We supply servos to a large maker of radio-controlled model kits, which reopens our prices every year. We need a standard-size hobby servo for its model and small-robot range, sold with its fitting kit.

1. Volume is 200,000 a year. This is a cheap product and cost weighs heavily. Bought parts should be common types with more than one source.
2. At 6 V it must give 0.64 N m (6.5 kg cm) when stalled, and bear stalls of a few seconds. It must hold 0.15 N m for as long as asked.
3. Unloaded at 6 V, it turns 60 degrees in 0.2 s or less.
4. Commanded travel is 90 degrees to each side of centre. Overrunning must not damage it.
5. Lost motion at the output: 1.5 degrees at most.
6. The receiver supplies 4.5 to 6 V and up to 1.2 A. Its command is a 0.5 to 2.5 ms pulse at 50 Hz, with centre at 1.5 ms.
7. The lead is at least 220 mm long, with a three-way female plug of 2.54 mm pitch and supply in the middle. It must take a 20 N tug.
8. It fits a panel opening of 42 x 20.5 mm, with fixing points at 48.5 x 10 mm. Limits are 60 mm overall length, 30 mm below the panel and 21 mm above it, without an output arm.
9. Mass is 45 g at most, without the kit.
10. The output carries the standard 25-tooth, 5.9 mm spline, so that users' existing arms fit.
11. The kit offers a choice of arms for 1.2 mm link wire, the longest reaching at least 15 mm, and fixings that soften vibration.
12. It works in dust and damp air, but not under water.

The designer's answer:

**1. What the brief asks of the drive**

- Stall at 0.64 N m sizes the teeth, bearings and stops. On a link hole 7.2 mm from the axis it means 0.64 / 0.0072 = 89 N of side pull.
- 60 degrees in 0.2 s means at least 300 deg/s, or 50 rpm.
- The 1.2 A limit allows a small brushed motor. I take one of 15 x 16 mm that stalls at 3.3 mN m and 1 A on 6 V, and runs at 15,300 rpm.
- The panel opening holds the case to about 20 mm wide, so the wheels stand in one row along its centre line.

**2. Motor at one end, output at the other**

The motor stands upright at the end away from the output. This leaves the space under the output free for the potentiometer, whose shaft enters the output gear directly. With the motor under the output, the potentiometer would need its own gear, and that gear's backlash would enter the feedback.

A horizontal deck separates the gears from the motor and electronics. The case has three pieces: top cover, middle case with deck, and bottom cover. Two upright halves would save a piece, but would split every bearing and pin seat across a seam.

**3. Four gear stages**

The tooth counts are 10:50, 10:44, 10:38 and 11:34, which give 5 x 4.4 x 3.8 x 3.09 = 258 to 1.

- Torque: 3.3 mN m x 258 x 0.77 efficiency = 0.66 N m.
- Speed: 15,300 / 258 = 59 rpm, or 0.17 s for 60 degrees.

Three stages would need about 6.4 to 1 each. An 11-tooth pinion would then drive a 70-tooth wheel, 35 mm across at module 0.5. Shrinking it to fit means module 0.25, which doubles the root stress.

Modules rise from 0.3 to 0.5 and face widths from 1 to 5.8 mm as the torque grows. The last mesh carries 0.64 / 0.0085 = 75 N. With a form factor near 0.5, its root sees 75 / (5.8 x 0.5 x 0.5) = 52 MPa, and an estimated 85 MPa with the notch. Damp glass-filled nylon breaks at about 110 MPa, so the second, third and output gears are PA6-GF30. The first gear is lightly loaded and turns fastest, so it is acetal. Cut metal gears would be tougher, but each toothing would take an operation of its own; a moulded gear leaves the tool with both toothings and its bore finished.

**4. Stacking the wheels**

The first and third gears share a middle pin, 11.3 mm from the output. The second gear turns on an end pin 9.6 mm further back, almost over the motor, whose axis is only 0.55 mm from it. A hood on the deck therefore covers the motor pinion and carries the end pin in a tower on its roof. The second gear is a bell over this hood, which lifts its pinion to the top level.

The compound gears float 0.35 mm along their pins and pass each other by 0.6 mm, so their wheels cannot rub on each other at the ends of their float. The pins are hardened 1.5 mm needle rollers, held at both ends.

**5. Output bearings and stops**

The output gear runs in two 6 x 10 x 2.5 mm ball bearings, 10.5 mm apart. The link pulls about 7.5 mm above the upper one, which sees 89 x 17.95 / 10.5 = 152 N, plus some 13 N from the teeth. Plain holes in the case would be cheaper, but their wear would open the last gear centre. The upper bearing sits in the cover. The lower one sits inside the gear, on a spigot of the deck, and costs no height.

A lug on the gear meets two strutted ribs in the cover at 97 degrees, 7 degrees past the commanded travel. At 6.75 mm mean radius it presses with 0.64 / 0.00675 = 95 N. The potentiometer turns 220 degrees, more than the 194 between stops.

**6. Feedback, board and lead**

Small ribs in the output gear's slot pinch the potentiometer's flats, so the feedback has no play of its own. The potentiometer has 0.3 mm of room to each side in its pocket, so the gear can centre it; then a screw clamps it.

One 17.2 x 20 mm board lies below it, pressed between crush ribs and soldered to its legs. The board carries a controller, an H-bridge and a 3.3 V regulator. The controller ramps reversals. After 2 s at standstill under more than a third of the drive, it cuts back to a third: 2 V x 0.33 A = 0.7 W in the motor.

The three-core lead is about 260 mm long. It is bonded into a rubber grommet, whose inner flange takes a pull against the end wall.

**7. Mounting and kit**

The ears belong to the top cover. Their 4.6 mm holes take rubber grommets with brass eyelets, so the screws clamp on metal and the rubber keeps its spring. Four horns cover different linkages: a disc, two arms, four arms and six arms. The outer holes of the two- and four-arm horns lie at 16.8 mm.

**8. Making**

- Case pieces: injection moulded in PA6-GF30, with walls of 0.95 mm round the lips at the seams and draft on the outer walls.
- Gears: injection moulded, with both toothings and the bore of each compound gear in one mould half, so they stay concentric.
- Horns: injection moulded in PA6.
- Motor pinion: brass, turned and then hobbed on its bore.
- Grommets: compression moulded in NBR.
- Eyelets: cold formed from brass.
- Label: die cut from PET film.
- Control board: FR4, with its components soldered on.
- Bought: motor, potentiometer, bearings, pins, screws, and lead with plug.

Crush ribs in the press seats of pins and bearings keep their grip over the moulding's scatter. Seats that set gear centres are held to 0.12 mm from the middle pin.

**9. Assembly and service**

1. Press the pinion on the motor, fit the motor from below and screw it to the deck from above.
2. Press in both pins; fit the first gear, then the second.
3. Press the lower bearing into the output gear and the upper one into the cover, each by its outer ring.
4. Fit the output gear, lug toward the lead, then the third gear. Grease the teeth.
5. Put on the top cover. The middle case's 2.5 mm lip guides it before the pins reach their sockets, and ribs in the middle pin's socket hold it on.
6. Turn the case over. Fit and clamp the potentiometer, then fit the board with its wires and solder it.
7. Seat the cable grommet, close the bottom cover and drive four 2 x 32 screws.
8. Apply the label and bag the kit.

The same four screws open the gear case for a change of gears. The board must be unsoldered to come out.

**10. Check against the brief**

| Need | Verdict |
|---|---|
| Cost | Not costed: tools, parts and assembly are still to be priced at 200,000 a year. Bearings and screws are common types; second sources for the motor, the potentiometer and the 17.8 mm pin are still to be found |
| Stall torque 0.64 N m | To be tested: 0.66 N m by calculation, only 3% spare, and dependent on gear efficiency. A loss of under 0.2 V in the lead and bridge would use it up; the gear ratio must then rise, at some cost in speed |
| Stalls of a few seconds | To be tested: 85 MPa against 110 |
| Holding 0.15 N m | To be tested for heat: about 0.23 A and 0.3 W in the motor |
| 60 degrees in 0.2 s | To be tested: 0.17 s at the motor's rated speed, which leaves 15% for gear friction |
| Travel | 90 degrees each side, met mechanically, with stops at 97; whether they survive overrunning is to be tested |
| Lost motion | To be tested: just under 1 degree estimated |
| Supply and command | To be tested: 1 A at stall, but reversals stay within 1.2 A only by the controller's ramp, and its firmware is still to be written |
| Lead | About 260 mm against 220, met, as is the three-way plug with 2.54 mm pitch and supply in the middle; the 20 N tug is to be tested |
| Panel and envelope | Met: the case is at most 41.1 x 20.4 mm with its tolerances, for an opening of 42 x 20.5, and the ear holes lie at 48.5 x 10 mm. It is 55.5 mm long over the grommets (limit 60), 27 mm below the ears (30), under 19 mm above the panel on its grommets (21). The servo enters tilted, lead first |
| Mass | About 40 g estimated; to be weighed |
| Spline and arms | Spline: 25 teeth, 5.9 mm as asked, but the moulded teeth still need a tolerance and a trial with existing arms. Arms met: 16.8 mm reach for 15, 1.4 mm holes for 1.2 mm wire |
| Soft fixings | Supplied; their effect is to be tested |
| Dust and damp | To be tested: stepped seams, no gaskets, and a narrow open gap round the spline |

The weak spot is the plastic teeth. They should bear the servo's own stall, but not endless stalls when hot, nor a hard blow on the horn. There is no clutch or fuse, and that stays open: a slipping clutch or metal gears in the last stages would answer the blow, and a fuse on the board an electrical fault. The buyer has yet to be asked whether he will pay for them.

design.py (build123d, millimetres) builds the pieces and their assembly, and ends with product, the parts list, where each made piece names the folder of its shop programs. Its other words: bodies: what moves as one, the first standing still; joins: how the copies of a body hold; joints: a tree, each at 0 in the pose drawn; couples: gears, screws, belts and cables; cables: drawn only; order: each copy with the way it comes from, and how far; show: about six seconds of the product at work; beside: lies by the product; yearly: how many are made in a year; spec: the ratings, loads, sizes and flows of such a product; drives: what moves each axis; tolerances: datums, sizes and fits that matter, by piece. Part 1 of 2:

FILE: design.py
"""Standard-size hobby servo, 6.5 kg cm, with its kit of horns and mounting parts."""
from math import acos, atan2, cos, degrees, hypot, pi, radians, sin, sqrt, tan
from typing import NamedTuple

from build123d import *


class Teeth(NamedTuple):
    count: int
    module: float
    shift: float  # in modules
    thinning: float  # in modules
    tip_d: float
    form_d: float = 0  # where the flank runs into the round root, if that is above the base circle


class Screw(NamedTuple):
    d: float
    length: float
    head_d: float
    head_h: float
    point: float
    flange: float = 0


class Arm(NamedTuple):
    reach: float
    tip_r: float
    root_x: float
    root_half: float
    holes: tuple


# Case. x runs across it, y along it toward the output; heights count from the floor.
CASE_W, CASE_L, CASE_R = 20.2, 40.8, 1.2  # at the upper seam
BASE, LOWER_SEAM, UPPER_SEAM, SHOULDER = 1, 5.4, 27, 36
DRAFT, SHORT_DRAFT = 0.5, 1
EDGE_R, BLEND_R, BREAK_R, CORNER_R = 0.5, 0.3, 0.2, 0.6
WALL = 0.95  # at the seams
LOWER_LIP_H, UPPER_LIP_H, LIP_T, LIP_PLAY, LIP_DIP = 1.2, 2.5, 0.9, 0.1, 6.5  # stepped lips at both seams; the upper one guides the cover onto the pins
SEAM_GAP, SEAM_DEPTH = 0.1, 0.3
LOWER_INSET = (UPPER_SEAM - LOWER_SEAM) * tan(radians(DRAFT))
DECK_UNDER, DECK = 20, 21.2  # gear deck

# Axes, all upright on the centre line
OUTPUT_Y = 10.3
OUTPUT_CENTRES, PIN_CENTRES, MOTOR_CENTRES = 11.3, 9.6, 9.05
MIDDLE_Y = OUTPUT_Y - OUTPUT_CENTRES
END_Y, MOTOR_Y = MIDDLE_Y - PIN_CENTRES, MIDDLE_Y - MOTOR_CENTRES
TRAVEL, STOP_ANGLE = 90, 97  # to each side of the centre

# Ears: standard servo mounting holes, for a panel cut-out of 42 x 20.5, which the servo enters tilted, lead first
EAR_SPAN, EAR_W, EAR_T, EAR_R = 53.8, 18.6, 2.8, 1
MOUNT_X, MOUNT_Y, MOUNT_D, MOUNT_SLOT = 10, 48.5, 4.6, 3
EAR_RIB_W, EAR_RIB_H = 1, 1.7

# Top of the cover
PLATEAU, PLATEAU_W, PLATEAU_FRONT, HUMP_R, HUMP_BLEND = 37.6, 17.8, -14.2, 9.9, 4
PAD, PAD_BACK, PAD_NOSE_R, NOSE_BLEND = 38, -1.6, 2.4, 0.8
BULGE, BULGE_R, BULGE_BLEND = 37.5, 6, 1.5
BOSS, BOSS_D, RING, RING_D, SPLINE_HOLE = 39.1, 13.4, 39.6, 11.6, 6.5
LABEL_W, LABEL_L, LABEL_T, LABEL_R, LABEL_Y, LABEL_PLAY = 15.8, 10.2, 0.2, 0.5, -7.4, 0.1

# Case screws, thread-forming 2 x 32; the servo stands on their heads
SCREW_X, SCREW_Y = 15.6, 36.2
CASE_SCREW = Screw(2, 32, 3.8, 1.66, 1.6)
SCREW_SEAT, SEAT_R = CASE_SCREW.head_h, 2.3
PILOT_D, PILOT_DEPTH, SCREW_CLEAR, POST_R, PILOT_POST_R = 1.7, 7.7, 2.2, 2.1, 1.9

# Four spur stages, 258 : 1, with fully rounded roots
# Their contact ratios are 1.34 to 1.43, and stay over 1 with seats and bores at their limits and all play taken up. The output has just under 1 deg of backlash.
PRESSURE_ANGLE = 20
MOTOR_PINION, FIRST_WHEEL = Teeth(10, 0.3, 0.45, 0.08, 3.84), Teeth(50, 0.3, -0.28, 0.08, 15.4, 14.35)
FIRST_PINION, SECOND_WHEEL = Teeth(10, 0.35, 0.45, 0.08, 4.47), Teeth(44, 0.35, 0, 0.08, 16.1, 14.85)
SECOND_PINION, THIRD_WHEEL = Teeth(10, 0.4, 0.4, 0.04, 5.11), Teeth(38, 0.4, -0.4, 0.04, 15.6, 14.35)
THIRD_PINION, OUTPUT_WHEEL = Teeth(11, 0.5, 0.25, 0.03, 6.84), Teeth(34, 0.5, -0.15, 0.03, 17.75, 16.08)
FIRST_WHEEL_W, SECOND_WHEEL_W, THIRD_WHEEL_W, OUTPUT_WHEEL_W = 1, 1.7, 3.2, 5.8

# Levels of the gears: they float along their pins by more than the heights scatter, and pass each other by more than they float
END_PLAY, GEAR_FLOAT, WHEEL_GAP, GEAR_ROOM, DROP_ROOM = 0.1, 0.35, 0.6, 0.2, 0.15  # the last two: round the tips of the wheels, and of the first one
FIRST_Z = DECK + 0.5  # on a pad, which leaves room for the stubs of its gates
SECOND_Z = FIRST_Z + FIRST_WHEEL_W + WHEEL_GAP
THIRD_Z = OUTPUT_Z = SECOND_Z + SECOND_WHEEL_W + WHEEL_GAP
GEAR_TOP = OUTPUT_Z + OUTPUT_WHEEL_W + WHEEL_GAP + THIRD_WHEEL_W
FIRST_H, SECOND_H, THIRD_H, SECOND_PINION_W = THIRD_Z - FIRST_Z, GEAR_TOP - SECOND_Z, GEAR_TOP - THIRD_Z, THIRD_WHEEL_W + WHEEL_GAP
PINION_Z, PINION_W, PINION_BORE, PINION_LEAD_IN = DECK + END_PLAY, 2, 1.5, 0.2  # the bore has the shaft's size; only the knurl bites
THRUST_D, THRUST_H = 2.8, 0.3
BELL_D, BELL_WALL, BELL_ROOF = 9.4, 1, 1.6
DISH_D, DISH_DEPTH = 11.5, 0.9  # in the third wheel, for the cover's boss
PIN_D, MIDDLE_PIN_L, END_PIN_L, PIN_TOP = 1.5, 17.8, 11.8, 36.8  # needle rollers DIN 5402-3
PIN_SLIP, FIRST_GEAR_PLAY, GEAR_PLAY, PIN_BOSS_D, PIN_FLOOR, PIN_HEADROOM = 0.03, 0.05, 0.03, 3.6, 1, 0.2
TOWER_D, TOWER_TOP = 4.4, GEAR_TOP - SECOND_PINION_W - BELL_ROOF  # it carries the end pin and the second gear
MIDDLE_BOSS_Z, END_BOSS_Z = GEAR_TOP - DISH_DEPTH + GEAR_FLOAT, GEAR_TOP + GEAR_FLOAT  # in the cover
END_BOSS_D = 2 * (PIN_CENTRES - THIRD_WHEEL.tip_d / 2 - GEAR_ROOM)  # the tips of the third wheel pass this boss when it floats up

# Seats of pins and bearings: crush ribs keep their grip at the moulding's widest; play and interference are on the diameter
SEAT_PLAY, BEARING_PRESS, BEARING_SLIP, CRUSH, CRUSH_RIB_R, PIN_RIBS, BEARING_RIBS, LEAD_IN = 0.02, 0.02, 0.02, 0.1, 0.25, 3, 6, 0.3

# Output gear in two ball bearings MR106: the outer rings are pressed in beforehand, and the inner rings slip on
BEARING_BORE, BEARING_D, BEARING_W, BEARING_SPLIT, BEARING_RELIEF = 6, 10, 2.5, 7.6, 8.4
HUB_D, UPPER_BEARING_Z, OUTPUT_FLOAT = 6.6, 36.1, 0.3
LUG_R, LUG_W, LUG_H, STOP_R, STOP_T, STRUT_T, STRUT_L, STRUT_ANGLE = 7.7, 2.4, 2.8, 5.8, 1.4, 1.1, 8, 38
SPLINE_TEETH, SPLINE_D, SPLINE_ROOT_D, SPLINE_L, SPLINE_TIP = 25, 5.9, 5.4, 4, 43.8  # 25T servo spline
HORN_PILOT_D, HORN_PILOT_DEPTH = 2.2, 8

# Inside the covers
ROOF_T, PLATEAU_WALL, FLOOR_T, RIB_T, RIB_TIP, DECK_RIB_T, DECK_RIB_H, COLLAR_D = 1.1, 0.85, 1.4, 1, 0.85, 1.3, 3.6, 12
HOOD_D, HOOD_ROOM_D, HOOD_CEILING, HOOD_DRAFT, SPIGOT_FOOT_D, SPIGOT_BORE = 6.9, 4.7, 23.9, 4, 6.7, 4.4
PARTITION_Y, PARTITION_END = -1.8, 9.6

# Motor
MOTOR_D, MOTOR_L, MOTOR_BOSS_D, MOTOR_BOSS_H, MOTOR_SHAFT_D, MOTOR_SHAFT_L = 15, 16, 5, 1, 1.5, 3.4
MOTOR_SCREW, MOTOR_SCREWS, MOTOR_THREAD_L = Screw(1.6, 3, 3.2, 1.3, 0.2), 11, 2.4
KNURL_D, KNURL_ROOT_D, KNURL_L, KNURL_RIDGES, MOTOR_CAP_L, MOTOR_PLAY = 1.6, 1.42, 1.5, 20, 2, 0.02
MOTOR_TAGS, MOTOR_TAG = 11, (1.6, 0.3, 1.2)

# Potentiometer: it floats in its pocket until the output gear has centred it and its screw is tight; its legs stand in the board
POT_D, POT_H, POT_SHAFT_D, POT_SHAFT_L, POT_FLATS, POT_FLATS_L = 13, 5, 4, 12, 2, 4
POT_TAB_W, POT_TAB_R, POT_TAB_T, POT_LEG_R, POT_LEG_PITCH, POT_LEG = 7, 8, 1.2, 7.1, 2.5, (0.3, 0.8, 5.5)
POT_FLOAT, POT_SCREW_R, POT_SCREW_ANGLE, POT_SCREW = 0.3, 8.7, -65, Screw(2, 5, 6.2, 1.5, 0.4, 0.5)
POT_SCREW_AT = (POT_SCREW_R * cos(radians(POT_SCREW_ANGLE)), OUTPUT_Y + POT_SCREW_R * sin(radians(POT_SCREW_ANGLE)))
POT_BACK, POT_SLOT_PLAY, POT_SLOT_TOP, POT_PINCH, POT_RIB_PITCH = DECK_UNDER - POT_H, 0.05, 32.5, 0.08, 2.6

# Board and wires
BOARD_W, BOARD_FRONT, BOARD_BACK, BOARD_T, BOARD_Z, BOARD_NOTCH, BOARD_R = 17.2, -1.1, 18.9, 1, 10.6, 3.1, 0.6
FRONT_LEDGE_X, BACK_LEDGE_X, LEDGE_LAP, PROP_Y, PROP_X = 6.4, 4, 1, (2.5, 14.4), (7.2, 8.4)
BOARD_GRIP, BOARD_RIB_R, BOARD_RIB_RAMP, BOARD_RIB_Y = 0.04, 0.5, 0.9, (4.6, 13)  # crush ribs on all four edges
WIRE_HOLE, LEG_HOLE, WIRE_D, CORE_D = 0.7, 1.1, 0.9, 1.2
LEAD_PADS = [(k * 2.2, 14.2) for k in (-1, 0, 1)]  # signal, supply, ground
MOTOR_PADS = [(k * 2, 0.2) for k in (-1, 1)]
POT_PADS = [(POT_LEG_R, OUTPUT_Y + k * POT_LEG_PITCH) for k in (1, 0, -1)]  # 3.3 V, wiper, ground

# Cable grommet and plug
NECK_W, NECK_H, FLANGE_LAP, FLANGE_T, NOSE_L, NOSE_DRAFT = 5.8, 3.2, 0.8, 1, 2.5, 8
NECK_SQUEEZE, LEAD_GRIP = 0.3, 0.25  # the lead is gripped and bonded with cyanoacrylate over the grommet's whole length, so that a pull ends at the inner flange
LEAD_Z = LOWER_SEAM + NECK_H / 2
END_WALL_Y = CASE_L / 2 - LOWER_INSET
NECK_L = WALL + 0.1
PLUG_W, PLUG_L, PLUG_T, PLUG_PITCH, PLUG_ENTRY = 7.9, 14, 2.7, 2.54, 2  # three-way servo plug

# Lead, about 260 long: it droops to the floor (y, z and slope) and lies there in a coil with the plug inside it
LEAD_DROOP, LEAD_ROLL = [(35, 3, -0.3), (44, 1.2, 0)], 28
COIL_Y, COIL_R, COIL_PITCH, COIL_QUARTERS, PLUG_TURN_R, PLUG_FAN = 59, 28, 6, 5, 7, 6
PLUG_X, PLUG_Y = COIL_R + PLUG_TURN_R, COIL_Y + COIL_R - COIL_PITCH * COIL_QUARTERS / 4 - PLUG_TURN_R - PLUG_FAN

# Kit
HORN_T, HORN_HUB_D, HORN_H, HORN_SOCKET, HORN_HOLE = 2, 8.8, 5.5, 3.5, 1.4
HORN_SCREW_HOLE, HORN_RECESS_D, HORN_RECESS, SPLINE_GRIP = 2.8, 6, 0.8, 0.03  # the socket is tight on the spline
DISC_D, DISC_HOLES = 21, [(8, -26), (7.4, 0), (8, 26)]  # radius and angle, in each quarter
TWO_ARM_CENTRE_D = 12.8
TWO_ARM = Arm(19.8, 2.5, 4.5, 4.6, (7.5, 10.5, 13.5, 16.8))
FOUR_ARM, FOUR_ARM_BLEND = Arm(18.9, 2, 7.5, 4.6, (7.2, 10.4, 13.5, 16.8)), 1.5
SIX_ARM = Arm(15.8, 2.3, 6.6, 3.8, (7.2, 10.2, 13.2))
GROMMET_D, GROMMET_BORE, GROMMET_FLANGE, GROMMET_R = 7, 2.9, 1.5, 0.6
EYELET_D, EYELET_BORE, EYELET_FLANGE_D, EYELET_FLANGE_T, EYELET_L, EYELET_ROOT_R = 3, 2.2, 4.9, 0.4, 5.6, 0.2
HORN_SCREW, MOUNT_SCREW = Screw(2.6, 8, 5.5, 1.7, 0.4, 0.6), Screw(2, 12, 5, 1.7, 2, 0.5)

KIT_TURN = 39
SIX_ARM_AT, DISC_AT, TWO_ARM_AT, FOUR_ARM_AT = (-50, 31, 27), (-32, 51, 50), (-49, 6, -3), (-37, -16, 45)
EYELETS_AT, GROMMETS_AT, HORN_SCREWS_AT, MOUNT_SCREWS_AT = (-68, 18, 9), (-62, -36, 8.5), (-63, -47, 14), (-26, -51, 17)
MOUNT_SCREW_ROWS = 8


def polar(radius, angle):
    return radius * cos(radians(angle)), radius * sin(radians(angle))


def at_height(z):
    return Plane.XY.offset(z)


def extrude_drafted(amount, draft_angle, mode=Mode.ADD, end_r=0):
    """Extrudes the last sketch along z and drafts its walls; a positive angle narrows it away from the sketch. end_r rounds the far edge."""
    for prism in extrude(amount=amount, mode=Mode.PRIVATE).solids():
        start, *walls, _ = prism.faces().sort_by(Axis.Z, reverse=amount < 0)
        drafted = prism.draft(walls, Plane(start.center(), z_dir=(0, 0, amount)), draft_angle)
        if end_r:
            drafted = drafted.fillet(end_r, drafted.edges().group_by(Axis.Z, reverse=amount < 0)[-1])
        add(drafted, mode=mode)


def pin_hole(play, y, mouth, depth):
    """A hole for a gear pin, with a lead-in at its mouth; depth counts upward."""
    with Locations(Plane((0, y, mouth), z_dir=(0, 0, -depth))):
        CounterSinkHole((PIN_D + play) / 2, (PIN_D + play) / 2 + LEAD_IN, abs(depth), 90)


def crush_ribs(crest_d, count, y, bottom, top, first=90):
    """Round ribs along an upright bore, with their crests on crest_d; one lies at the angle first."""
    with BuildSketch(at_height(bottom), mode=Mode.PRIVATE) as ribs:
        with Locations((0, y)):
            with PolarLocations(crest_d / 2 + CRUSH_RIB_R, count, start_angle=first):
                Circle(CRUSH_RIB_R)
    extrude(ribs.sketch, amount=top - bottom)


def toothed(teeth, first):
    """Involute teeth, with one arc that is tangent to both flanks as each root; the first tooth points along the angle first."""
    pressure, step = radians(PRESSURE_ANGLE), 360 / teeth.count
    base_r, tip_r = teeth.module * teeth.count / 2 * cos(pressure), teeth.tip_d / 2
    at_base = (pi / 2 + 2 * teeth.shift * tan(pressure) - teeth.thinning) / teeth.count + tan(pressure) - pressure
    form_roll, tip_roll = (sqrt(max(r / base_r, 1) ** 2 - 1) for r in (teeth.form_d / 2, tip_r))
    rolls = (form_roll + (tip_roll - form_roll) * k for k in (0, 0.35, 0.6, 0.8, 1))
    flank = [(base_r * hypot(1, roll), degrees(at_base - roll + atan2(roll, 1))) for roll in rolls]
    at_root = pi / teeth.count - at_base + form_roll
    root_r = base_r * (1 / cos(at_root) - tan(at_root) + form_roll)
    with BuildSketch(mode=Mode.PRIVATE) as outline:
        with BuildLine():
            for middle in (first + k * step for k in range(teeth.count)):
                rise = [polar(r, middle - half) for r, half in flank]
                fall = [polar(r, middle + half) for r, half in reversed(flank)]
                Spline(*rise)
                ThreePointArc(rise[-1], polar(tip_r, middle), fall[0])
                Spline(*fall)
                ThreePointArc(fall[-1], polar(root_r, middle + step / 2), polar(flank[0][0], middle + step - flank[0][1]))
        make_face()
    return outline.sketch


def gap_toward(teeth, angle):
    return toothed(teeth, angle + 180 / teeth.count)


def serrated(play=0):
    """The 25T spline, with flat crests and roots."""
    step = 360 / SPLINE_TEETH
    tooth = [(SPLINE_ROOT_D, -0.4), (SPLINE_D, -0.1), (SPLINE_D, 0.1), (SPLINE_ROOT_D, 0.4)]
    with BuildSketch(mode=Mode.PRIVATE) as outline:
        Polygon(*[polar((d + play) / 2, 90 + (k + part) * step) for k in range(SPLINE_TEETH) for d, part in tooth], align=None)
    return outline.sketch


def case_outline(inset, posts=0, corner_r=0):
    """The case in plan, drawn in by inset; posts is the radius that is left round each case screw, corner_r its blend into the walls."""
    with BuildSketch(mode=Mode.PRIVATE) as outline:
        RectangleRounded(CASE_W - 2 * inset, CASE_L - 2 * inset, max(CASE_R - inset, 0.5))
        if posts:
            add(corner_quadrants(posts), mode=Mode.SUBTRACT)
        if corner_r:
            fillet([v for v in outline.vertices() if max(abs(v.X) - CASE_W / 2, abs(v.Y) - CASE_L / 2) > -inset - 0.01], corner_r)
    return outline.sketch


def corner_quadrants(radius):
    """A round about each case screw, run out to both walls."""
    with BuildSketch(mode=Mode.PRIVATE) as corners:
        with GridLocations(SCREW_X + 2 * radius, SCREW_Y + 2 * radius, 2, 2):
            RectangleRounded(4 * radius, 4 * radius, radius)
    return corners.sketch


def lip(seam, inset, height):
    """The lip, with its lead-in, that stands inside a wall whose outside is drawn in by inset; it stops short of the corner posts."""
    with BuildPart(mode=Mode.PRIVATE) as rim:
        with BuildSketch(at_height(seam)):
            add(case_outline(inset + WALL + LIP_PLAY))
        extrude(amount=height)
        chamfer(rim.edges().group_by(Axis.Z)[-1], LEAD_IN)
        with BuildSketch(at_height(seam)):
            add(case_outline(inset + WALL + LIP_T))
            add(corner_quadrants(POST_R + CORNER_R))
        extrude(amount=height, mode=Mode.SUBTRACT)
    return rim.part


def plateau_outline(inset=0):
    """The hump over the output gear, and the flat that runs forward from it."""
    front = PLATEAU_FRONT + inset
    with BuildSketch(mode=Mode.PRIVATE) as outline:
        with Locations((0, OUTPUT_Y)):
            Circle(HUMP_R - inset)
        with Locations((0, front)):
            Rectangle(PLATEAU_W - 2 * inset, OUTPUT_Y - front, align=(Align.CENTER, Align.MIN))
        fillet(outline.vertices().filter_by_position(Axis.Y, 0, OUTPUT_Y - 1), HUMP_BLEND + inset)
    return outline.sketch


def screw_places():
    return GridLocations(SCREW_X, SCREW_Y, 2, 2)


def plateau():
    """Plateau, label pad and the bulge over the end pin, blended into a slab that lies flush with the cover's shoulder."""
    with BuildPart(mode=Mode.PRIVATE) as top:
        with BuildSketch(at_height(SHOULDER)):
            add(plateau_outline())
        extrude(amount=PLATEAU - SHOULDER)
        fillet(top.edges().group_by(Axis.Z)[-1].filter_by_position(Axis.Y, PLATEAU_FRONT + 1, CASE_L), BLEND_R)
        with BuildSketch(at_height(SHOULDER)) as pad:
            with Locations((0, PLATEAU_FRONT)):
                Rectangle(PLATEAU_W, PAD_BACK - PLATEAU_FRONT, align=(Align.CENTER, Align.MIN))
            with Locations((0, PAD_BACK)):
                Circle(PAD_NOSE_R)
            fillet(pad.vertices().sort_by_distance((0, PAD_BACK))[:2], NOSE_BLEND)
        extrude(amount=PAD - SHOULDER)
        chamfer(top.edges().group_by(Axis.Z)[-1], SEAM_GAP)
        with BuildPart() as bulge:
            with BuildSketch(at_height(SHOULDER)) as plan:
                with Locations((0, END_Y)):
                    Circle(BULGE_R)
                with Locations((0, PLATEAU_FRONT)):
                    Rectangle(PLATEAU_W - 2, 2 * BULGE_R, align=(Align.CENTER, Align.MIN))
                fillet(plan.vertices().sort_by_distance((0, END_Y - BULGE_R))[:2], BULGE_BLEND)
            extrude(amount=BULGE - SHOULDER)
            fillet(bulge.edges().group_by(Axis.Z)[-1], BREAK_R)
        with BuildSketch(at_height(SHOULDER)):
            Rectangle(2 * CASE_W, 2 * CASE_L)
        extrude(amount=-ROOF_T)
        fillet(top.faces().filter_by(Plane.XY).sort_by(Axis.Z)[1].inner_wires()[0].edges(), BLEND_R)
        with BuildSketch(at_height(SHOULDER - ROOF_T)):
            add(plateau_outline(-BLEND_R - 0.05))
            with Locations((0, END_Y)):
                Circle(BULGE_R + 1)
            add(case_outline(SEAM_GAP), mode=Mode.INTERSECT)
        extrude(amount=PAD, mode=Mode.INTERSECT)
    return top.part


def make_top_cover():
    ceiling, plateau_ceiling, ear_top = SHOULDER - ROOF_T, PLATEAU - ROOF_T, UPPER_SEAM + EAR_T
    seat_floor, socket_top = UPPER_BEARING_Z + BEARING_W, PIN_TOP + PIN_HEADROOM
    with BuildPart() as cover:
        # Shell, and the plateau with its recess for the label
        with BuildSketch(at_height(UPPER_SEAM)):
            add(case_outline(0))
        extrude_drafted(SHOULDER - UPPER_SEAM, DRAFT)
        fillet(cover.edges().group_by(Axis.Z)[-1], EDGE_R)
        add(plateau())
        with BuildSketch(at_height(PAD)):
            with Locations((0, LABEL_Y)):
                RectangleRounded(LABEL_W + 2 * LABEL_PLAY, LABEL_L + 2 * LABEL_PLAY, LABEL_R + LABEL_PLAY)
        extrude(amount=-LABEL_T, mode=Mode.SUBTRACT)
        # Stepped boss round the output
        with BuildSketch(Plane.XZ.offset(-OUTPUT_Y)) as boss:
            Polygon((0, PLATEAU - 1), (BOSS_D / 2 + 1, PLATEAU - 1), (BOSS_D / 2 + 1, PLATEAU), (BOSS_D / 2, PLATEAU), (BOSS_D / 2, BOSS),
                    (RING_D / 2, BOSS), (RING_D / 2, RING), (0, RING), align=None)
            fillet([v for v in boss.vertices() if abs(v.X - BOSS_D / 2) < 0.01 or (v.X > 1 and v.Y > BOSS + 0.01)], BLEND_R)
        revolve(axis=Axis((0, OUTPUT_Y, 0), (0, 0, 1)))
        # Ears with open holes, and a rib between the holes
        with BuildPart() as ears:
            with BuildSketch(at_height(UPPER_SEAM)):
                RectangleRounded(EAR_W, EAR_SPAN, EAR_R)
                with GridLocations(MOUNT_X, MOUNT_Y, 2, 2):
                    Circle(MOUNT_D / 2, mode=Mode.SUBTRACT)
                with GridLocations(MOUNT_X, EAR_SPAN, 2, 2):
                    Rectangle(MOUNT_SLOT, EAR_SPAN - MOUNT_Y, mode=Mode.SUBTRACT)
            extrude(amount=EAR_T)
            fillet(ears.edges().group_by(Axis.Z)[-1], BREAK_R)
        roots = cover.edges().filter_by(Axis.X).filter_by_position(Axis.Z, ear_top - 0.01, ear_top + 0.01)
        fillet(roots.filter_by_position(Axis.Y, -CASE_L / 2, CASE_L / 2), BLEND_R)
        with BuildPart() as rib:
            with BuildSketch(Plane.YZ):
                tip, wall = EAR_SPAN / 2 - BLEND_R, CASE_L / 2 - WALL / 2
                Polygon((-tip, ear_top - 1), (tip, ear_top - 1), (tip, ear_top), (wall, ear_top + EAR_RIB_H), (-wall, ear_top + EAR_RIB_H), (-tip, ear_top), align=None)
            extrude(amount=EAR_RIB_W / 2, both=True)
            fillet([e for e in rib.edges().filter_by(Plane.YZ) if e.center().Z > ear_top], BREAK_R)
        # Gear room and the pilots for the case screws
        with BuildSketch(at_height(UPPER_SEAM)):
            add(case_outline(WALL, PILOT_POST_R, CORNER_R))
        extrude_drafted(ceiling - UPPER_SEAM, DRAFT, mode=Mode.SUBTRACT, end_r=BLEND_R)
        with BuildSketch(at_height(ceiling - EDGE_R)):
            add(plateau_outline(PLATEAU_WALL))
            with Locations((0, END_Y)):
                Circle(BULGE_R - ROOF_T)
        extrude(amount=plateau_ceiling - ceiling + EDGE_R, mode=Mode.SUBTRACT)
        with BuildSketch(at_height(UPPER_SEAM)):
            with screw_places():
                Circle(PILOT_D / 2 + 0.02)
        extrude_drafted(PILOT_DEPTH, DRAFT, mode=Mode.SUBTRACT)
        # Bearing collar, pin bosses and the two stops, each with a strut to the side wall
        with BuildSketch(at_height(UPPER_BEARING_Z)):
            with Locations((0, OUTPUT_Y)):
                Circle(COLLAR_D / 2)
        extrude(amount=plateau_ceiling - UPPER_BEARING_Z)
        for y, bottom, boss_d in ((MIDDLE_Y, MIDDLE_BOSS_Z, PIN_BOSS_D), (END_Y, END_BOSS_Z, END_BOSS_D)):
            with BuildSketch(at_height(bottom)):
                with Locations((0, y)):
                    Circle(boss_d / 2)
            extrude(amount=plateau_ceiling - bottom)
        stop_end = OUTPUT_Z + OUTPUT_WHEEL_W + WHEEL_GAP
        for bottom, top, within in ((stop_end, ceiling, case_outline(WALL / 2)), (ceiling, plateau_ceiling, plateau_outline(WALL / 2))):
            with BuildSketch(at_height(bottom)):
                with Locations(Location((0, OUTPUT_Y), 90 - STOP_ANGLE) * Location((STOP_R, -LUG_W / 2))):
                    Rectangle(HUMP_R - STOP_R, STOP_T, align=(Align.MIN, Align.MAX))
                    with Locations((0, -STOP_T)):
                        Rectangle(STRUT_T, STRUT_L, rotation=STRUT_ANGLE, align=(Align.MIN, Align.MAX))
                mirror(about=Plane.YZ)
                add(within, mode=Mode.INTERSECT)
            extrude(amount=top - bottom)
        # Bearing seat and pin sockets
        with BuildSketch(Plane.XZ.offset(-OUTPUT_Y)):
            seat_r = (BEARING_D - BEARING_PRESS) / 2
            Polygon((0, UPPER_BEARING_Z), (seat_r + LEAD_IN, UPPER_BEARING_Z), (seat_r, UPPER_BEARING_Z + LEAD_IN), (seat_r, seat_floor), (BEARING_RELIEF / 2, seat_floor),
                    (BEARING_RELIEF / 2, seat_floor + 2 * END_PLAY), (SPLINE_HOLE / 2, seat_floor + 2 * END_PLAY), (SPLINE_HOLE / 2, RING), (0, RING), align=None)
        revolve(axis=Axis((0, OUTPUT_Y, 0), (0, 0, 1)), mode=Mode.SUBTRACT)
        crush_ribs(BEARING_D - CRUSH, BEARING_RIBS, OUTPUT_Y, UPPER_BEARING_Z + LEAD_IN + END_PLAY, seat_floor)
        pin_hole(PIN_SLIP, END_Y, END_BOSS_Z, socket_top - END_BOSS_Z)
        pin_hole(SEAT_PLAY, MIDDLE_Y, MIDDLE_BOSS_Z, socket_top - MIDDLE_BOSS_Z)  # its ribs keep the cover on until the screws are in
        crush_ribs(PIN_D - CRUSH, PIN_RIBS, MIDDLE_Y, MIDDLE_BOSS_Z + LEAD_IN + END_PLAY, socket_top)
    return cover.part


def board_rib():
    """A crush rib that hangs from the deck, with a ramp under the board."""
    with BuildPart(mode=Mode.PRIVATE) as rib:
        with BuildSketch(Plane.XZ):
            Polygon((0, BOARD_Z - BOARD_RIB_RAMP), (BOARD_RIB_R / 10, BOARD_Z - BOARD_RIB_RAMP), (BOARD_RIB_R, BOARD_Z),
                    (BOARD_RIB_R + (DECK_UNDER - BOARD_Z) * tan(radians(DRAFT)), DECK_UNDER), (0, DECK_UNDER), align=None)
        revolve(axis=Axis.Z)
    return rib.part


def make_middle_case():
    rim_top, lip_top = UPPER_SEAM - SEAM_GAP, UPPER_SEAM + UPPER_LIP_H
    middle_floor, end_floor, ledge = PIN_TOP - MIDDLE_PIN_L, PIN_TOP - END_PIN_L, BOARD_Z + BOARD_T
    pocket_r, pocket_mouth, rib_inset = POT_D / 2 + POT_FLOAT, POT_BACK + END_PLAY, BOARD_RIB_R - BOARD_GRIP
    with BuildPart() as case:
        with BuildSketch(at_height(rim_top)):
            add(case_outline(0))
        extrude_drafted(LOWER_SEAM - rim_top, DRAFT)
        # Seat and lip for the top cover, gear room above the deck and motor room below it
        with BuildSketch(at_height(rim_top)):
            add(case_outline(SEAM_DEPTH))
        extrude(amount=SEAM_GAP)
        with BuildSketch(at_height(UPPER_SEAM)):
            add(case_outline(WALL + LIP_T, POST_R))
        extrude_drafted(DECK - UPPER_SEAM, DRAFT, mode=Mode.SUBTRACT, end_r=BLEND_R)
        add(lip(UPPER_SEAM, 0, UPPER_LIP_H))
        with BuildSketch(at_height(UPPER_SEAM)):  # the lip breaks off beside the output wheel and the second wheel
            with Locations((0, OUTPUT_Y)):
                Rectangle(CASE_W, LIP_DIP)
            Rectangle(LIP_DIP, CASE_L)
        extrude(amount=UPPER_LIP_H, mode=Mode.SUBTRACT)
        with BuildSketch(at_height(OUTPUT_Z - WHEEL_GAP)):  # room round the output wheel
            with Locations((0, OUTPUT_Y)):
                Circle(OUTPUT_WHEEL.tip_d / 2 + GEAR_ROOM)
        extrude_drafted(lip_top - OUTPUT_Z + WHEEL_GAP, -DRAFT, mode=Mode.SUBTRACT)
        with BuildSketch(at_height(DECK)):  # room for the second wheel in the end wall
            with Locations((0, END_Y)):
                Circle(SECOND_WHEEL.tip_d / 2 + GEAR_ROOM)
            Rectangle(LIP_DIP, CASE_L, mode=Mode.INTERSECT)
        extrude_drafted(UPPER_SEAM - DECK, -DRAFT, mode=Mode.SUBTRACT)
        with BuildSketch(at_height(LOWER_SEAM)):
            add(case_outline(LOWER_INSET + WALL, POST_R, CORNER_R))
        extrude_drafted(DECK_UNDER - LOWER_SEAM, DRAFT, mode=Mode.SUBTRACT, end_r=BLEND_R)
        # Partition, ledges and ribs for the board, and potentiometer pocket
        with BuildSketch(at_height(PARTITION_END)):
            with Locations((0, PARTITION_Y)):
                Rectangle(CASE_W - 2 * WALL, RIB_TIP)
        extrude_drafted(DECK_UNDER - PARTITION_END, -DRAFT)
        with BuildSketch(at_height(ledge)):
            for x, start, end in ((FRONT_LEDGE_X, PARTITION_Y, BOARD_FRONT + LEDGE_LAP), (BACK_LEDGE_X, BOARD_BACK - LEDGE_LAP, END_WALL_Y - WALL / 2)):
                with Locations((-x, start), (x, start)):
                    Rectangle(RIB_TIP, end - start, align=(Align.CENTER, Align.MIN))
        extrude_drafted(DECK_UNDER - ledge, -DRAFT)
        with Locations((0, BOARD_FRONT - rib_inset), (0, BOARD_BACK + rib_inset), *[(side * (BOARD_W / 2 + rib_inset), y) for side in (-1, 1) for y in BOARD_RIB_Y]):
            add(board_rib())
        with BuildSketch(at_height(pocket_mouth)):  # the potentiometer stands proud, so that its screw clamps it
            with Locations((0, OUTPUT_Y)):
                Circle(pocket_r + RIB_T)
                Rectangle(RIB_T + BLEND_R, END_WALL_Y - WALL / 2 - OUTPUT_Y, align=(Align.CENTER, Align.MIN))
            with Locations(POT_SCREW_AT):
                Circle(POST_R)
        extrude_drafted(DECK_UNDER - pocket_mouth, -DRAFT)
        with BuildSketch(Plane.XZ.offset(-OUTPUT_Y)):
            mouth_r = pocket_r + POT_H * tan(radians(DRAFT))
            Polygon((0, pocket_mouth), (mouth_r + LEAD_IN, pocket_mouth), (mouth_r, pocket_mouth + LEAD_IN), (pocket_r, DECK_UNDER), (0, DECK_UNDER), align=None)
        revolve(axis=Axis((0, OUTPUT_Y, 0), (0, 0, 1)), mode=Mode.SUBTRACT)
        with BuildSketch(at_height(POT_BACK)):  # gap for the terminal tab
            with Locations((0, OUTPUT_Y)):
                Rectangle(POT_TAB_R, POT_TAB_W + 2 * POT_FLOAT, align=(Align.MIN, Align.CENTER))
        extrude_drafted(POT_H, DRAFT, mode=Mode.SUBTRACT)
        with BuildSketch(at_height(middle_floor - PIN_FLOOR)):
            with Locations((0, MIDDLE_Y)):
                Circle(PIN_BOSS_D / 2)
            with Locations((0, MOTOR_Y)):
                Circle(MOTOR_D / 2 + END_PLAY, mode=Mode.SUBTRACT)
        extrude(amount=DECK_UNDER - middle_floor + PIN_FLOOR)
        with BuildSketch(at_height(POT_BACK)):
            with Locations(POT_SCREW_AT):
                Circle(PILOT_D / 2)
        extrude(amount=DECK - POT_BACK, mode=Mode.SUBTRACT)
        # Hood over the motor pinion, and on it the tower for the end pin; the first wheel drops in past their flat, which leaves the socket a wall of 0.9
        with BuildSketch(at_height(DECK)):
            with Locations((0, END_Y)):
                Circle(HOOD_D / 2)
        extrude_drafted(end_floor - DECK, SHORT_DRAFT)
        with BuildSketch(at_height(end_floor)):
            with Locations((0, END_Y)):
                Circle(TOWER_D / 2)
        extrude_drafted(TOWER_TOP - end_floor, SHORT_DRAFT)
        with BuildSketch(at_height(DECK)):
            with Locations((0, MIDDLE_Y)):
                Circle(FIRST_WHEEL.tip_d / 2 + DROP_ROOM)
        extrude_drafted(TOWER_TOP - DECK, -DRAFT, mode=Mode.SUBTRACT)
        # Spigot of the lower bearing, on a foot that is its shoulder all round
        with BuildSketch(at_height(DECK)):
            with Locations((0, OUTPUT_Y)):
                Circle(SPIGOT_FOOT_D / 2)
        extrude_drafted(OUTPUT_Z - DECK, DRAFT)
        with BuildSketch(at_height(OUTPUT_Z)):
            with Locations((0, OUTPUT_Y)):
                Circle((BEARING_BORE - BEARING_SLIP) / 2)
        extrude(amount=BEARING_W - END_PLAY)
        chamfer(case.edges(Select.LAST).group_by(Axis.Z)[-1], LEAD_IN)
        # Stiffening ribs and the thrust pad of the first gear
        with BuildSketch(at_height(DECK)):
            with Locations((0, OUTPUT_Y)):
                Rectangle(CASE_W - 2 * WALL, DECK_RIB_T)
                Rectangle(DECK_RIB_T, CASE_L / 2 - WALL - OUTPUT_Y, align=(Align.CENTER, Align.MIN))
        extrude_drafted(DECK_RIB_H, DRAFT)
        with BuildSketch(at_height(DECK)):
            with Locations((0, MIDDLE_Y)):
                Circle(PIN_BOSS_D / 2)
        extrude(amount=FIRST_Z - DECK)
        # Holes
        with BuildSketch(at_height(DECK_UNDER)):
            with Locations((0, OUTPUT_Y)):
                Circle(SPIGOT_BORE / 2)
        extrude_drafted(OUTPUT_Z + BEARING_W - DECK_UNDER, DRAFT, mode=Mode.SUBTRACT)
        with Locations(Plane((0, MOTOR_Y, DECK_UNDER), z_dir=(0, 0, -1))):
            CounterSinkHole((MOTOR_BOSS_D + MOTOR_PLAY) / 2, (MOTOR_BOSS_D + MOTOR_PLAY) / 2 + LEAD_IN, DECK - DECK_UNDER, 90)
        with BuildSketch(at_height(DECK)):
            with Locations((0, MOTOR_Y)):
                Circle(HOOD_ROOM_D / 2)
        extrude_drafted(HOOD_CEILING - DECK, HOOD_DRAFT, mode=Mode.SUBTRACT)
        with BuildSketch(at_height(DECK_UNDER)):
            with Locations((-MOTOR_SCREWS / 2, MOTOR_Y), (MOTOR_SCREWS / 2, MOTOR_Y)):
                Circle(MOTOR_SCREW.d / 2 + 0.1)
        extrude(amount=DECK - DECK_UNDER, mode=Mode.SUBTRACT)
        for y, mouth, floor, thick_side in ((MIDDLE_Y, FIRST_Z, middle_floor, 90), (END_Y, TOWER_TOP, end_floor, -90)):
            pin_hole(SEAT_PLAY, y, mouth, floor - mouth)
            crush_ribs(PIN_D - CRUSH, PIN_RIBS, y, floor, mouth - LEAD_IN - END_PLAY, thick_side)
        halfway = (LOWER_SEAM + UPPER_SEAM) / 2
        for end in (LOWER_SEAM, UPPER_SEAM):
            with BuildSketch(at_height(halfway)):
                with screw_places():
                    Circle(SCREW_CLEAR / 2)
            extrude_drafted(end - halfway, -DRAFT, mode=Mode.SUBTRACT)
        # Notch for the cable grommet
        with BuildSketch(Plane.XZ.offset(-END_WALL_Y)):
            with Locations((0, LEAD_Z)):
                Trapezoid(NECK_W + 0.1, NECK_H, 90 - SHORT_DRAFT)
        extrude(amount=2 * WALL, both=True, mode=Mode.SUBTRACT)
    return case.part


def make_bottom_cover():
    rim_top, floor = LOWER_SEAM - SEAM_GAP, BASE + FLOOR_T
    with BuildPart() as cover:
        with BuildSketch(at_height(rim_top)):
            add(case_outline(LOWER_INSET))
        extrude_drafted(BASE - rim_top, SHORT_DRAFT)
        fillet(cover.edges().group_by(Axis.Z)[0], EDGE_R - 0.1)
        # Shallow seats for the screw heads
        with BuildSketch(at_height(SCREW_SEAT)):
            add(corner_quadrants(SEAT_R))
        extrude(amount=-SCREW_SEAT, mode=Mode.SUBTRACT)
        # Seat, lip, room, screw holes and the four props that stand just clear under the board
        with BuildSketch(at_height(rim_top)):
            add(case_outline(LOWER_INSET + SEAM_DEPTH))
        extrude(amount=SEAM_GAP)
        add(lip(LOWER_SEAM, LOWER_INSET, LOWER_LIP_H))
        with BuildSketch(at_height(LOWER_SEAM)):
            add(case_outline(LOWER_INSET + WALL + LIP_T, POST_R))
        extrude_drafted(floor - LOWER_SEAM, SHORT_DRAFT, mode=Mode.SUBTRACT, end_r=EDGE_R - 0.1)
        with BuildSketch(at_height(LOWER_SEAM + LOWER_LIP_H)):  # room for the inner flange of the cable grommet
            with Locations((0, END_WALL_Y - WALL)):
                Rectangle(NECK_W + 2 * (FLANGE_LAP + END_PLAY), 2 * WALL, align=(Align.CENTER, Align.MAX))
        extrude(amount=-LOWER_LIP_H - FLANGE_LAP - END_PLAY, mode=Mode.SUBTRACT)
        with BuildSketch(at_height(LOWER_SEAM)):
            with screw_places():
                Circle(SCREW_CLEAR / 2)
        extrude_drafted(-LOWER_SEAM, -DRAFT, mode=Mode.SUBTRACT)
        inner, outer = PROP_X
        with BuildSketch(at_height(BOARD_Z - 2 * END_PLAY)):
            with Locations(*[(side * (inner + outer) / 2, y) for side in (-1, 1) for y in PROP_Y]):
                Rectangle(outer - inner, RIB_T)
        extrude_drafted(floor - BOARD_Z + 2 * END_PLAY, -DRAFT)
    return cover.part


def make_label():
    with BuildPart() as label:
        with BuildSketch():
            RectangleRounded(LABEL_W, LABEL_L, LABEL_R)
        extrude(amount=LABEL_T)
    return label.part


def make_motor_pinion():
    with BuildPart() as pinion:
        with BuildSketch():
            add(toothed(MOTOR_PINION, 90))
            Circle(PINION_BORE / 2, mode=Mode.SUBTRACT)
        extrude(amount=PINION_W)
        chamfer(pinion.faces().sort_by(Axis.Z)[0].inner_wires()[0].edges(), PINION_LEAD_IN)
    return pinion.part


def make_first_gear():
    with BuildPart() as gear:
        with BuildSketch():
            add(gap_toward(FIRST_WHEEL, -90))
        extrude(amount=FIRST_WHEEL_W)
        with BuildSketch(at_height(FIRST_WHEEL_W)):
            add(toothed(FIRST_PINION, -90))
        extrude(amount=FIRST_H - FIRST_WHEEL_W - THRUST_H)
        # The thrust boss carries the third gear, and keeps the pinion's teeth under the output wheel
        with BuildSketch(at_height(FIRST_H)):
            Circle(THRUST_D / 2)
        extrude(amount=-THRUST_H)
        pin_hole(FIRST_GEAR_PLAY, 0, 0, FIRST_H)
    return gear.part


def make_second_gear():
    bell_top = SECOND_H - SECOND_PINION_W
    with BuildPart() as gear:
        with BuildSketch():
            add(gap_toward(SECOND_WHEEL, 90))
        extrude(amount=SECOND_WHEEL_W)
        # The bell stands over the hood of the deck and lifts the pinion to the top level
        with BuildSketch(at_height(SECOND_WHEEL_W)):
            Circle(BELL_D / 2)
        extrude_drafted(bell_top - SECOND_WHEEL_W, SHORT_DRAFT, end_r=2 * EDGE_R)
        fillet(gear.faces().filter_by(Plane.XY).sort_by(Axis.Z)[1].inner_wires()[0].edges(), EDGE_R)
        with BuildSketch():
            Circle(BELL_D / 2 - BELL_WALL)
        extrude_drafted(bell_top - BELL_ROOF, SHORT_DRAFT, mode=Mode.SUBTRACT, end_r=EDGE_R)
        with BuildSketch(at_height(bell_top)):
            add(toothed(SECOND_PINION, 90))
        extrude(amount=SECOND_PINION_W)
        pin_hole(GEAR_PLAY, 0, bell_top - BELL_ROOF, BELL_ROOF + SECOND_PINION_W)
    return gear.part


def make_third_gear():
    with BuildPart() as gear:
        with BuildSketch():
            add(toothed(THIRD_PINION, 90))
        extrude(amount=THIRD_H - THIRD_WHEEL_W)
        with BuildSketch(at_height(THIRD_H)):
            add(gap_toward(THIRD_WHEEL, -90))
        extrude(amount=-THIRD_WHEEL_W)
        with BuildSketch(at_height(THIRD_H)):
            Circle(DISH_D / 2)
        extrude_drafted(-DISH_DEPTH, SHORT_DRAFT, mode=Mode.SUBTRACT, end_r=EDGE_R)
        pin_hole(GEAR_PLAY, 0, 0, THIRD_H)
    return gear.part


def make_output_gear():
    shoulder, tip, slot_top = UPPER_BEARING_Z - OUTPUT_FLOAT - OUTPUT_Z, SPLINE_TIP - OUTPUT_Z, POT_SLOT_TOP - OUTPUT_Z
    journal_r, seat_r = (BEARING_BORE - BEARING_SLIP) / 2, (BEARING_D - BEARING_PRESS) / 2
    with BuildPart() as gear:
        # Spline, with a lead-in for the horn
        with BuildSketch(at_height(tip - SPLINE_L)):
            add(serrated())
        extrude(amount=SPLINE_L)
        with BuildSketch(Plane.XZ):
            Polygon((SPLINE_ROOT_D / 2 - END_PLAY, tip), (SPLINE_D / 2 + END_PLAY, tip), (SPLINE_D / 2 + END_PLAY, tip - EDGE_R), align=None)
        revolve(axis=Axis.Z, mode=Mode.SUBTRACT)
        # Journal, hub, wheel and stop lug
        with BuildSketch(Plane.XZ):
            Polygon((0, OUTPUT_WHEEL_W), (HUB_D / 2 + 0.04, OUTPUT_WHEEL_W), (HUB_D / 2, shoulder), (journal_r, shoulder), (journal_r, shoulder + BEARING_W),
                    (SPLINE_D / 2 + 0.02, tip - SPLINE_L), (0, tip - SPLINE_L), align=None)
        revolve(axis=Axis.Z)
        with BuildSketch():
            add(gap_toward(OUTPUT_WHEEL, -90))
        extrude(amount=OUTPUT_WHEEL_W)
        with BuildSketch(at_height(OUTPUT_WHEEL_W)):
            Rectangle(LUG_W, LUG_R, align=(Align.CENTER, Align.MIN))
        extrude_drafted(LUG_H, DRAFT)
        # Seat of the lower bearing, slot for the potentiometer and pilot for the horn screw
        with BuildSketch(Plane.XZ):
            Polygon((0, 0), (seat_r + LEAD_IN, 0), (seat_r, LEAD_IN), (seat_r, BEARING_W), (BEARING_RELIEF / 2, BEARING_W),
                    (BEARING_RELIEF / 2, BEARING_W + 2 * END_PLAY), (0, BEARING_W + 2 * END_PLAY), align=None)
        revolve(axis=Axis.Z, mode=Mode.SUBTRACT)
        crush_ribs(BEARING_D - CRUSH, BEARING_RIBS, 0, LEAD_IN + END_PLAY, BEARING_W)
        with BuildSketch(at_height(BEARING_W)):
            Circle(POT_SHAFT_D / 2 + 2 * POT_SLOT_PLAY)
            Rectangle(POT_FLATS + POT_SLOT_PLAY, BEARING_D, mode=Mode.INTERSECT)
        extrude(amount=slot_top - BEARING_W, mode=Mode.SUBTRACT)
        with BuildSketch(at_height(slot_top)):  # ribs pinch the flats, so that the feedback has no lost motion
            with GridLocations(POT_FLATS - POT_PINCH + 2 * CRUSH_RIB_R, POT_RIB_PITCH, 2, 2):
                Circle(CRUSH_RIB_R)
        extrude(amount=BEARING_W + 2 * END_PLAY + LEAD_IN - slot_top)
        with BuildSketch(at_height(tip)):
            Circle(HORN_PILOT_D / 2 + 0.03)
        extrude_drafted(-HORN_PILOT_DEPTH, DRAFT, mode=Mode.SUBTRACT)
    return gear.part


def lead_section():
    """The way for the three cores, side by side."""
    with BuildSketch(mode=Mode.PRIVATE) as section:
        SlotOverall(3 * CORE_D - LEAD_GRIP, CORE_D - LEAD_GRIP)
    return section.sketch


def make_cable_grommet():
    """Built along z, from the outside of the end wall."""
    flange_w, flange_h = NECK_W + 2 * FLANGE_LAP, NECK_H + 2 * FLANGE_LAP
    with BuildPart() as grommet:
        with BuildSketch():
            Rectangle(NECK_W, NECK_H + NECK_SQUEEZE)
        extrude(amount=-NECK_L)
        with BuildSketch(at_height(0), at_height(-NECK_L - FLANGE_T)):
            RectangleRounded(flange_w, flange_h, EDGE_R)
        extrude(amount=FLANGE_T)
        with BuildSketch(at_height(FLANGE_T)):
            RectangleRounded(NECK_W + 0.4, NECK_H + 0.4, 1)
        extrude_drafted(NOSE_L, NOSE_DRAFT)
        with BuildSketch():
            add(lead_section())
        extrude(amount=FLANGE_T + NOSE_L, both=True, mode=Mode.SUBTRACT)
    return grommet.part


def board_outline():
    with BuildSketch(mode=Mode.PRIVATE) as outline:
        with Locations((0, BOARD_FRONT)):
            Rectangle(BOARD_W, BOARD_BACK - BOARD_FRONT, align=(Align.CENTER, Align.MIN))
        with Locations((-BOARD_W / 2, BOARD_BACK), (BOARD_W / 2, BOARD_BACK)):
            Rectangle(2 * BOARD_NOTCH, 2 * BOARD_NOTCH, mode=Mode.SUBTRACT)
        fillet(outline.vertices(), BOARD_R)
    return outline.sketch


def make_board():
    with BuildPart() as board:
        with BuildSketch():
            add(board_outline())
            with Locations(*LEAD_PADS, *MOTOR_PADS):
                Circle(WIRE_HOLE / 2, mode=Mode.SUBTRACT)
            with Locations(*POT_PADS):
                Circle(LEG_HOLE / 2, mode=Mode.SUBTRACT)
        extrude(amount=BOARD_T)
    return board.part


def arms(count, reach, tip_r, root_x, root_half, holes):
    """Tapered arms with round tips, each with a row of link holes."""
    with BuildSketch(mode=Mode.PRIVATE) as arm:
        centre = reach - tip_r
        run = hypot(centre - root_x, root_half)
        touch = 180 - degrees(atan2(root_half, centre - root_x) + acos(tip_r / run))
        x, y = polar(tip_r, touch)
        with BuildLine():
            Polyline((centre + x, y), (root_x, root_half), (0, root_half), (0, -root_half), (root_x, -root_half), (centre + x, -y))
            ThreePointArc((centre + x, -y), (reach, 0), (centre + x, y))
        make_face()
        with Locations(*[(r, 0) for r in holes]):
            Circle(HORN_HOLE / 2, mode=Mode.SUBTRACT)
    with BuildSketch(mode=Mode.PRIVATE) as star:
        with PolarLocations(0, count):
            add(arm.sketch)
    return star.sketch


def horn(plate):
    """A horn lying on its outer face, with the 25T socket upward."""
    with BuildPart() as part:
        with BuildSketch():
            add(plate)
        extrude(amount=HORN_T)
        fillet(part.faces().sort_by(Axis.Z)[-1].outer_wire().edges(), BLEND_R)
        with BuildSketch(at_height(HORN_T)):
            Circle(HORN_HUB_D / 2)
        extrude_drafted(HORN_H - HORN_T, SHORT_DRAFT)
        fillet(part.edges().group_by(Axis.Z)[-1], BLEND_R)
        with BuildSketch(at_height(HORN_H)):
            add(serrated(-SPLINE_GRIP))
        extrude(amount=-HORN_SOCKET, mode=Mode.SUBTRACT)
        with BuildSketch(Plane.XZ):  # lead-in of the socket
            Polygon((0, HORN_H), (SPLINE_D / 2 + END_PLAY, HORN_H), (SPLINE_ROOT_D / 2 - END_PLAY, HORN_H - EDGE_R), (0, HORN_H - EDGE_R), align=None)
        revolve(axis=Axis.Z, mode=Mode.SUBTRACT)
        with Locations(Plane((0, 0, 0), z_dir=(0, 0, -1))):
            CounterBoreHole(HORN_SCREW_HOLE / 2, HORN_RECESS_D / 2, HORN_RECESS)
    return part.part


def make_disc_horn():
    with BuildSketch() as plate:
        Circle(DISC_D / 2)
        with Locations(*[polar(r, angle + quarter) for r, angle in DISC_HOLES for quarter in range(0, 360, 90)]):
            Circle(HORN_HOLE / 2, mode=Mode.SUBTRACT)
    return horn(plate.sketch)


def make_two_arm_horn():
    with BuildSketch() as plate:
        add(arms(2, *TWO_ARM))
        Circle(TWO_ARM_CENTRE_D / 2)
    return horn(plate.sketch)


def make_four_arm_horn():
    with BuildSketch() as plate:
        add(arms(4, *FOUR_ARM))
        fillet(plate.face().outer_wire().vertices().sort_by_distance((0, 0))[:4], FOUR_ARM_BLEND)
    return horn(plate.sketch)


def make_six_arm_horn():
    return horn(arms(6, *SIX_ARM))

def make_mounting_grommet():
    height = EAR_T + 2 * GROMMET_FLANGE
    with BuildPart() as grommet:
        with BuildSketch(Plane.XZ) as section:
            with Locations((GROMMET_BORE / 2, 0)):
                Rectangle((GROMMET_D - GROMMET_BORE) / 2, height, align=(Align.MIN, Align.MIN))
            fillet(section.vertices().group_by(Axis.X)[-1], GROMMET_R)
            with Locations((MOUNT_D / 2, GROMMET_FLANGE)):  # groove for the ear
                Rectangle(GROMMET_D, EAR_T, align=(Align.MIN, Align.MIN), mode=Mode.SUBTRACT)
        revolve(axis=Axis.Z)
    return grommet.part


def make_eyelet():
    bore, shank, flange = EYELET_BORE / 2, EYELET_D / 2, EYELET_FLANGE_D / 2
    with BuildPart() as eyelet:
        with BuildSketch(Plane.XZ) as section:
            Polygon((bore, 0), (flange, 0), (flange, EYELET_FLANGE_T), (shank, EYELET_FLANGE_T), (shank, EYELET_L), (bore, EYELET_L), align=None)
            fillet(section.vertices().sort_by_distance((shank, EYELET_FLANGE_T))[0], EYELET_ROOT_R)
        revolve(axis=Axis.Z)
    return eyelet.part


# Bought parts

def screw(d, length, head_d, head_h, point, flange):
    """A pan-head screw with a cross recess, with or without a flange; the shank points down from the head."""
    pan_r = head_d / 2 - (0.6 if flange else 0)
    with BuildPart() as part:
        with BuildSketch(Plane.XZ):
            with BuildLine():
                side = [(head_d / 2, flange), (pan_r, flange)] if flange else []
                Polyline((0.3 * pan_r, head_h), (0, head_h), (0, -length), (max(d / 2 - point / 2, 0.2), -length), (d / 2, point - length), (d / 2, 0), (head_d / 2, 0), *side, (pan_r, 0.5 * head_h))
                ThreePointArc((pan_r, 0.5 * head_h), (0.72 * pan_r, 0.86 * head_h), (0.3 * pan_r, head_h))
            make_face()
        revolve(axis=Axis.Z)
        with BuildSketch(Plane.XZ, Plane.YZ):
            Polygon((-0.55 * d, head_h), (-0.2 * d, 0.3 * head_h), (0.2 * d, 0.3 * head_h), (0.55 * d, head_h), align=None)
        extrude(amount=0.11 * d, both=True, mode=Mode.SUBTRACT)
    return part.part


def make_case_screw():
    return screw(*CASE_SCREW)


def make_motor_screw():
    return screw(*MOTOR_SCREW)


def make_potentiometer_screw():
    return screw(*POT_SCREW)


def make_horn_screw():
    return screw(*HORN_SCREW)


def make_mounting_screw():
    return screw(*MOUNT_SCREW)


def needle_roller(length):
    with BuildPart() as pin:
        Cylinder(PIN_D / 2, length, align=(Align.CENTER, Align.CENTER, Align.MIN))
        chamfer(pin.edges().filter_by(GeomType.CIRCLE), 0.1)
    return pin.part


def make_middle_pin():
    return needle_roller(MIDDLE_PIN_L)


def make_end_pin():
    return needle_roller(END_PIN_L)


def bearing_ring(bore, outside):
    with BuildPart() as ring:
        with BuildSketch():
            Circle(outside / 2)
            Circle(bore / 2, mode=Mode.SUBTRACT)
        extrude(amount=BEARING_W)
        chamfer(ring.edges().filter_by(GeomType.CIRCLE), 0.1)
    return ring.part


def make_bearing_inner_ring():
    return bearing_ring(BEARING_BORE, BEARING_SPLIT)


def make_bearing_outer_ring():
    return bearing_ring(BEARING_SPLIT + 0.05, BEARING_D)


def make_motor():
    """The can's front lies on z = 0."""
    with BuildPart() as motor:
        with BuildSketch():
            Circle(MOTOR_D / 2)
        extrude(amount=-MOTOR_L)
        fillet(motor.edges().group_by(Axis.Z)[-1], EDGE_R)
        with BuildSketch(at_height(-MOTOR_L)):  # the brush cap is a little smaller than the can
            Circle(MOTOR_D)
            Circle(MOTOR_D / 2 - BLEND_R, mode=Mode.SUBTRACT)
        extrude(amount=MOTOR_CAP_L, mode=Mode.SUBTRACT)
        with BuildSketch(at_height(0), at_height(-MOTOR_L - MOTOR_BOSS_H)):
            Circle(MOTOR_BOSS_D / 2)
        extrude(amount=MOTOR_BOSS_H)
        chamfer(motor.edges().group_by(Axis.Z)[-1], END_PLAY)
        with Locations((-MOTOR_TAGS / 2, 0, -MOTOR_L), (MOTOR_TAGS / 2, 0, -MOTOR_L)):
            Box(*MOTOR_TAG, align=(Align.CENTER, Align.CENTER, Align.MAX))
        with Locations((-MOTOR_SCREWS / 2, 0), (MOTOR_SCREWS / 2, 0)):
            Hole(MOTOR_SCREW.d / 2, MOTOR_THREAD_L)
        Hole(MOTOR_SHAFT_D / 2 + 0.02)
    return motor.part


def make_motor_shaft():
    """Its rear end lies open in the cap's boss, where an anvil backs it while the pinion is pressed on."""
    with BuildPart() as shaft:
        with BuildSketch(at_height(-MOTOR_L - MOTOR_BOSS_H)):
            Circle(MOTOR_SHAFT_D / 2)
        extrude(amount=MOTOR_BOSS_H + MOTOR_L + MOTOR_SHAFT_L)
        chamfer(shaft.edges().group_by(Axis.Z)[-1], LEAD_IN)
        # Straight knurl under the pinion; the plain tip ahead of it guides the pinion on
        with BuildSketch(at_height(PINION_Z - DECK_UNDER)):
            Circle(MOTOR_SHAFT_D)
        extrude(amount=KNURL_L, mode=Mode.SUBTRACT)
        with BuildSketch(at_height(PINION_Z - DECK_UNDER)):
            Polygon(*[polar(d / 2, (k + part) * 360 / KNURL_RIDGES) for k in range(KNURL_RIDGES) for d, part in ((KNURL_D, 0), (KNURL_ROOT_D, 0.5))], align=None)
        extrude(amount=KNURL_L)
    return shaft.part


def make_potentiometer():
    """Its front lies on z = 0; the terminal tab points to +x."""
    with BuildPart() as body:
        with BuildSketch():
            Circle(POT_D / 2)
        extrude(amount=-POT_H)
        with BuildSketch(at_height(-POT_H)):
            Rectangle(POT_TAB_R, POT_TAB_W, align=(Align.MIN, Align.CENTER))
        extrude(amount=POT_TAB_T)
        with Locations(*[(x, y - OUTPUT_Y, -POT_H) for x, y in POT_PADS]):
            Box(*POT_LEG, align=(Align.CENTER, Align.CENTER, Align.MAX))
        chamfer(body.edges().group_by(Axis.Z)[0].filter_by(Axis.X), LEAD_IN)
        Hole(POT_SHAFT_D / 2 + 0.02, POT_H - 1)
    return body.part


def make_potentiometer_shaft():
    with BuildPart() as shaft:
        with BuildSketch(at_height(1 - POT_H)):
            Circle(POT_SHAFT_D / 2)
        extrude(amount=POT_H - 1 + POT_SHAFT_L)
        with BuildSketch(at_height(POT_SHAFT_L)):
            with GridLocations(POT_FLATS + POT_SHAFT_D, 0, 2, 1):
                Rectangle(POT_SHAFT_D, 2 * POT_SHAFT_D)
        extrude(amount=-POT_FLATS_L, mode=Mode.SUBTRACT)
        chamfer(shaft.edges().group_by(Axis.Z)[-1], LEAD_IN)
    return shaft.part


def make_plug():
    """It lies flat; the lead enters at y = 0."""
    with BuildPart() as plug:
        Box(PLUG_W, PLUG_L, PLUG_T, align=(Align.CENTER, Align.MIN, Align.MIN))
        chamfer(plug.edges().filter_by(Axis.Y).group_by(Axis.Z)[-1], EDGE_R)
        for x in (-PLUG_PITCH, 0, PLUG_PITCH):
            with Locations((x, PLUG_L, PLUG_T / 2)):  # socket for a square pin
                Box(0.9, 6, 0.9, align=(Align.CENTER, Align.MAX, Align.CENTER), mode=Mode.SUBTRACT)
            with Locations((x, 0, PLUG_T / 2)):  # entry of the core
                Box(1.6, PLUG_ENTRY, 1.6, align=(Align.CENTER, Align.MIN, Align.CENTER), mode=Mode.SUBTRACT)
            with Locations((x, 0.6 * PLUG_L, PLUG_T)):  # window of the contact's latch
                Box(1.2, 3, 0.8, mode=Mode.SUBTRACT)
    return plug.part


# Places

def in_kit(x, y, turn=0):
    return Location((0, 0), KIT_TURN) * Location((x, y), turn)


def kit_grid(x, y, pitch, columns, rows, row_pitch=None):
    return [in_kit(x + i * pitch, y + j * (row_pitch or pitch)) for i in range(columns) for j in range(rows)]


def lying(size):
    """A screw on the floor, resting on its flange and the start of its point."""
    tilt = degrees(atan2((size.head_d - size.d) / 2, size.length - size.point))
    return Location((0, 0, size.head_d / 2 * cos(radians(tilt))), (0, 90 - tilt, 0))


UPSIDE_DOWN = (180, 0, 0)
UP, DOWN, ALONG, BACK = [0, 0, 1], [0, 0, -1], [0, 1, 0], [0, -1, 0]
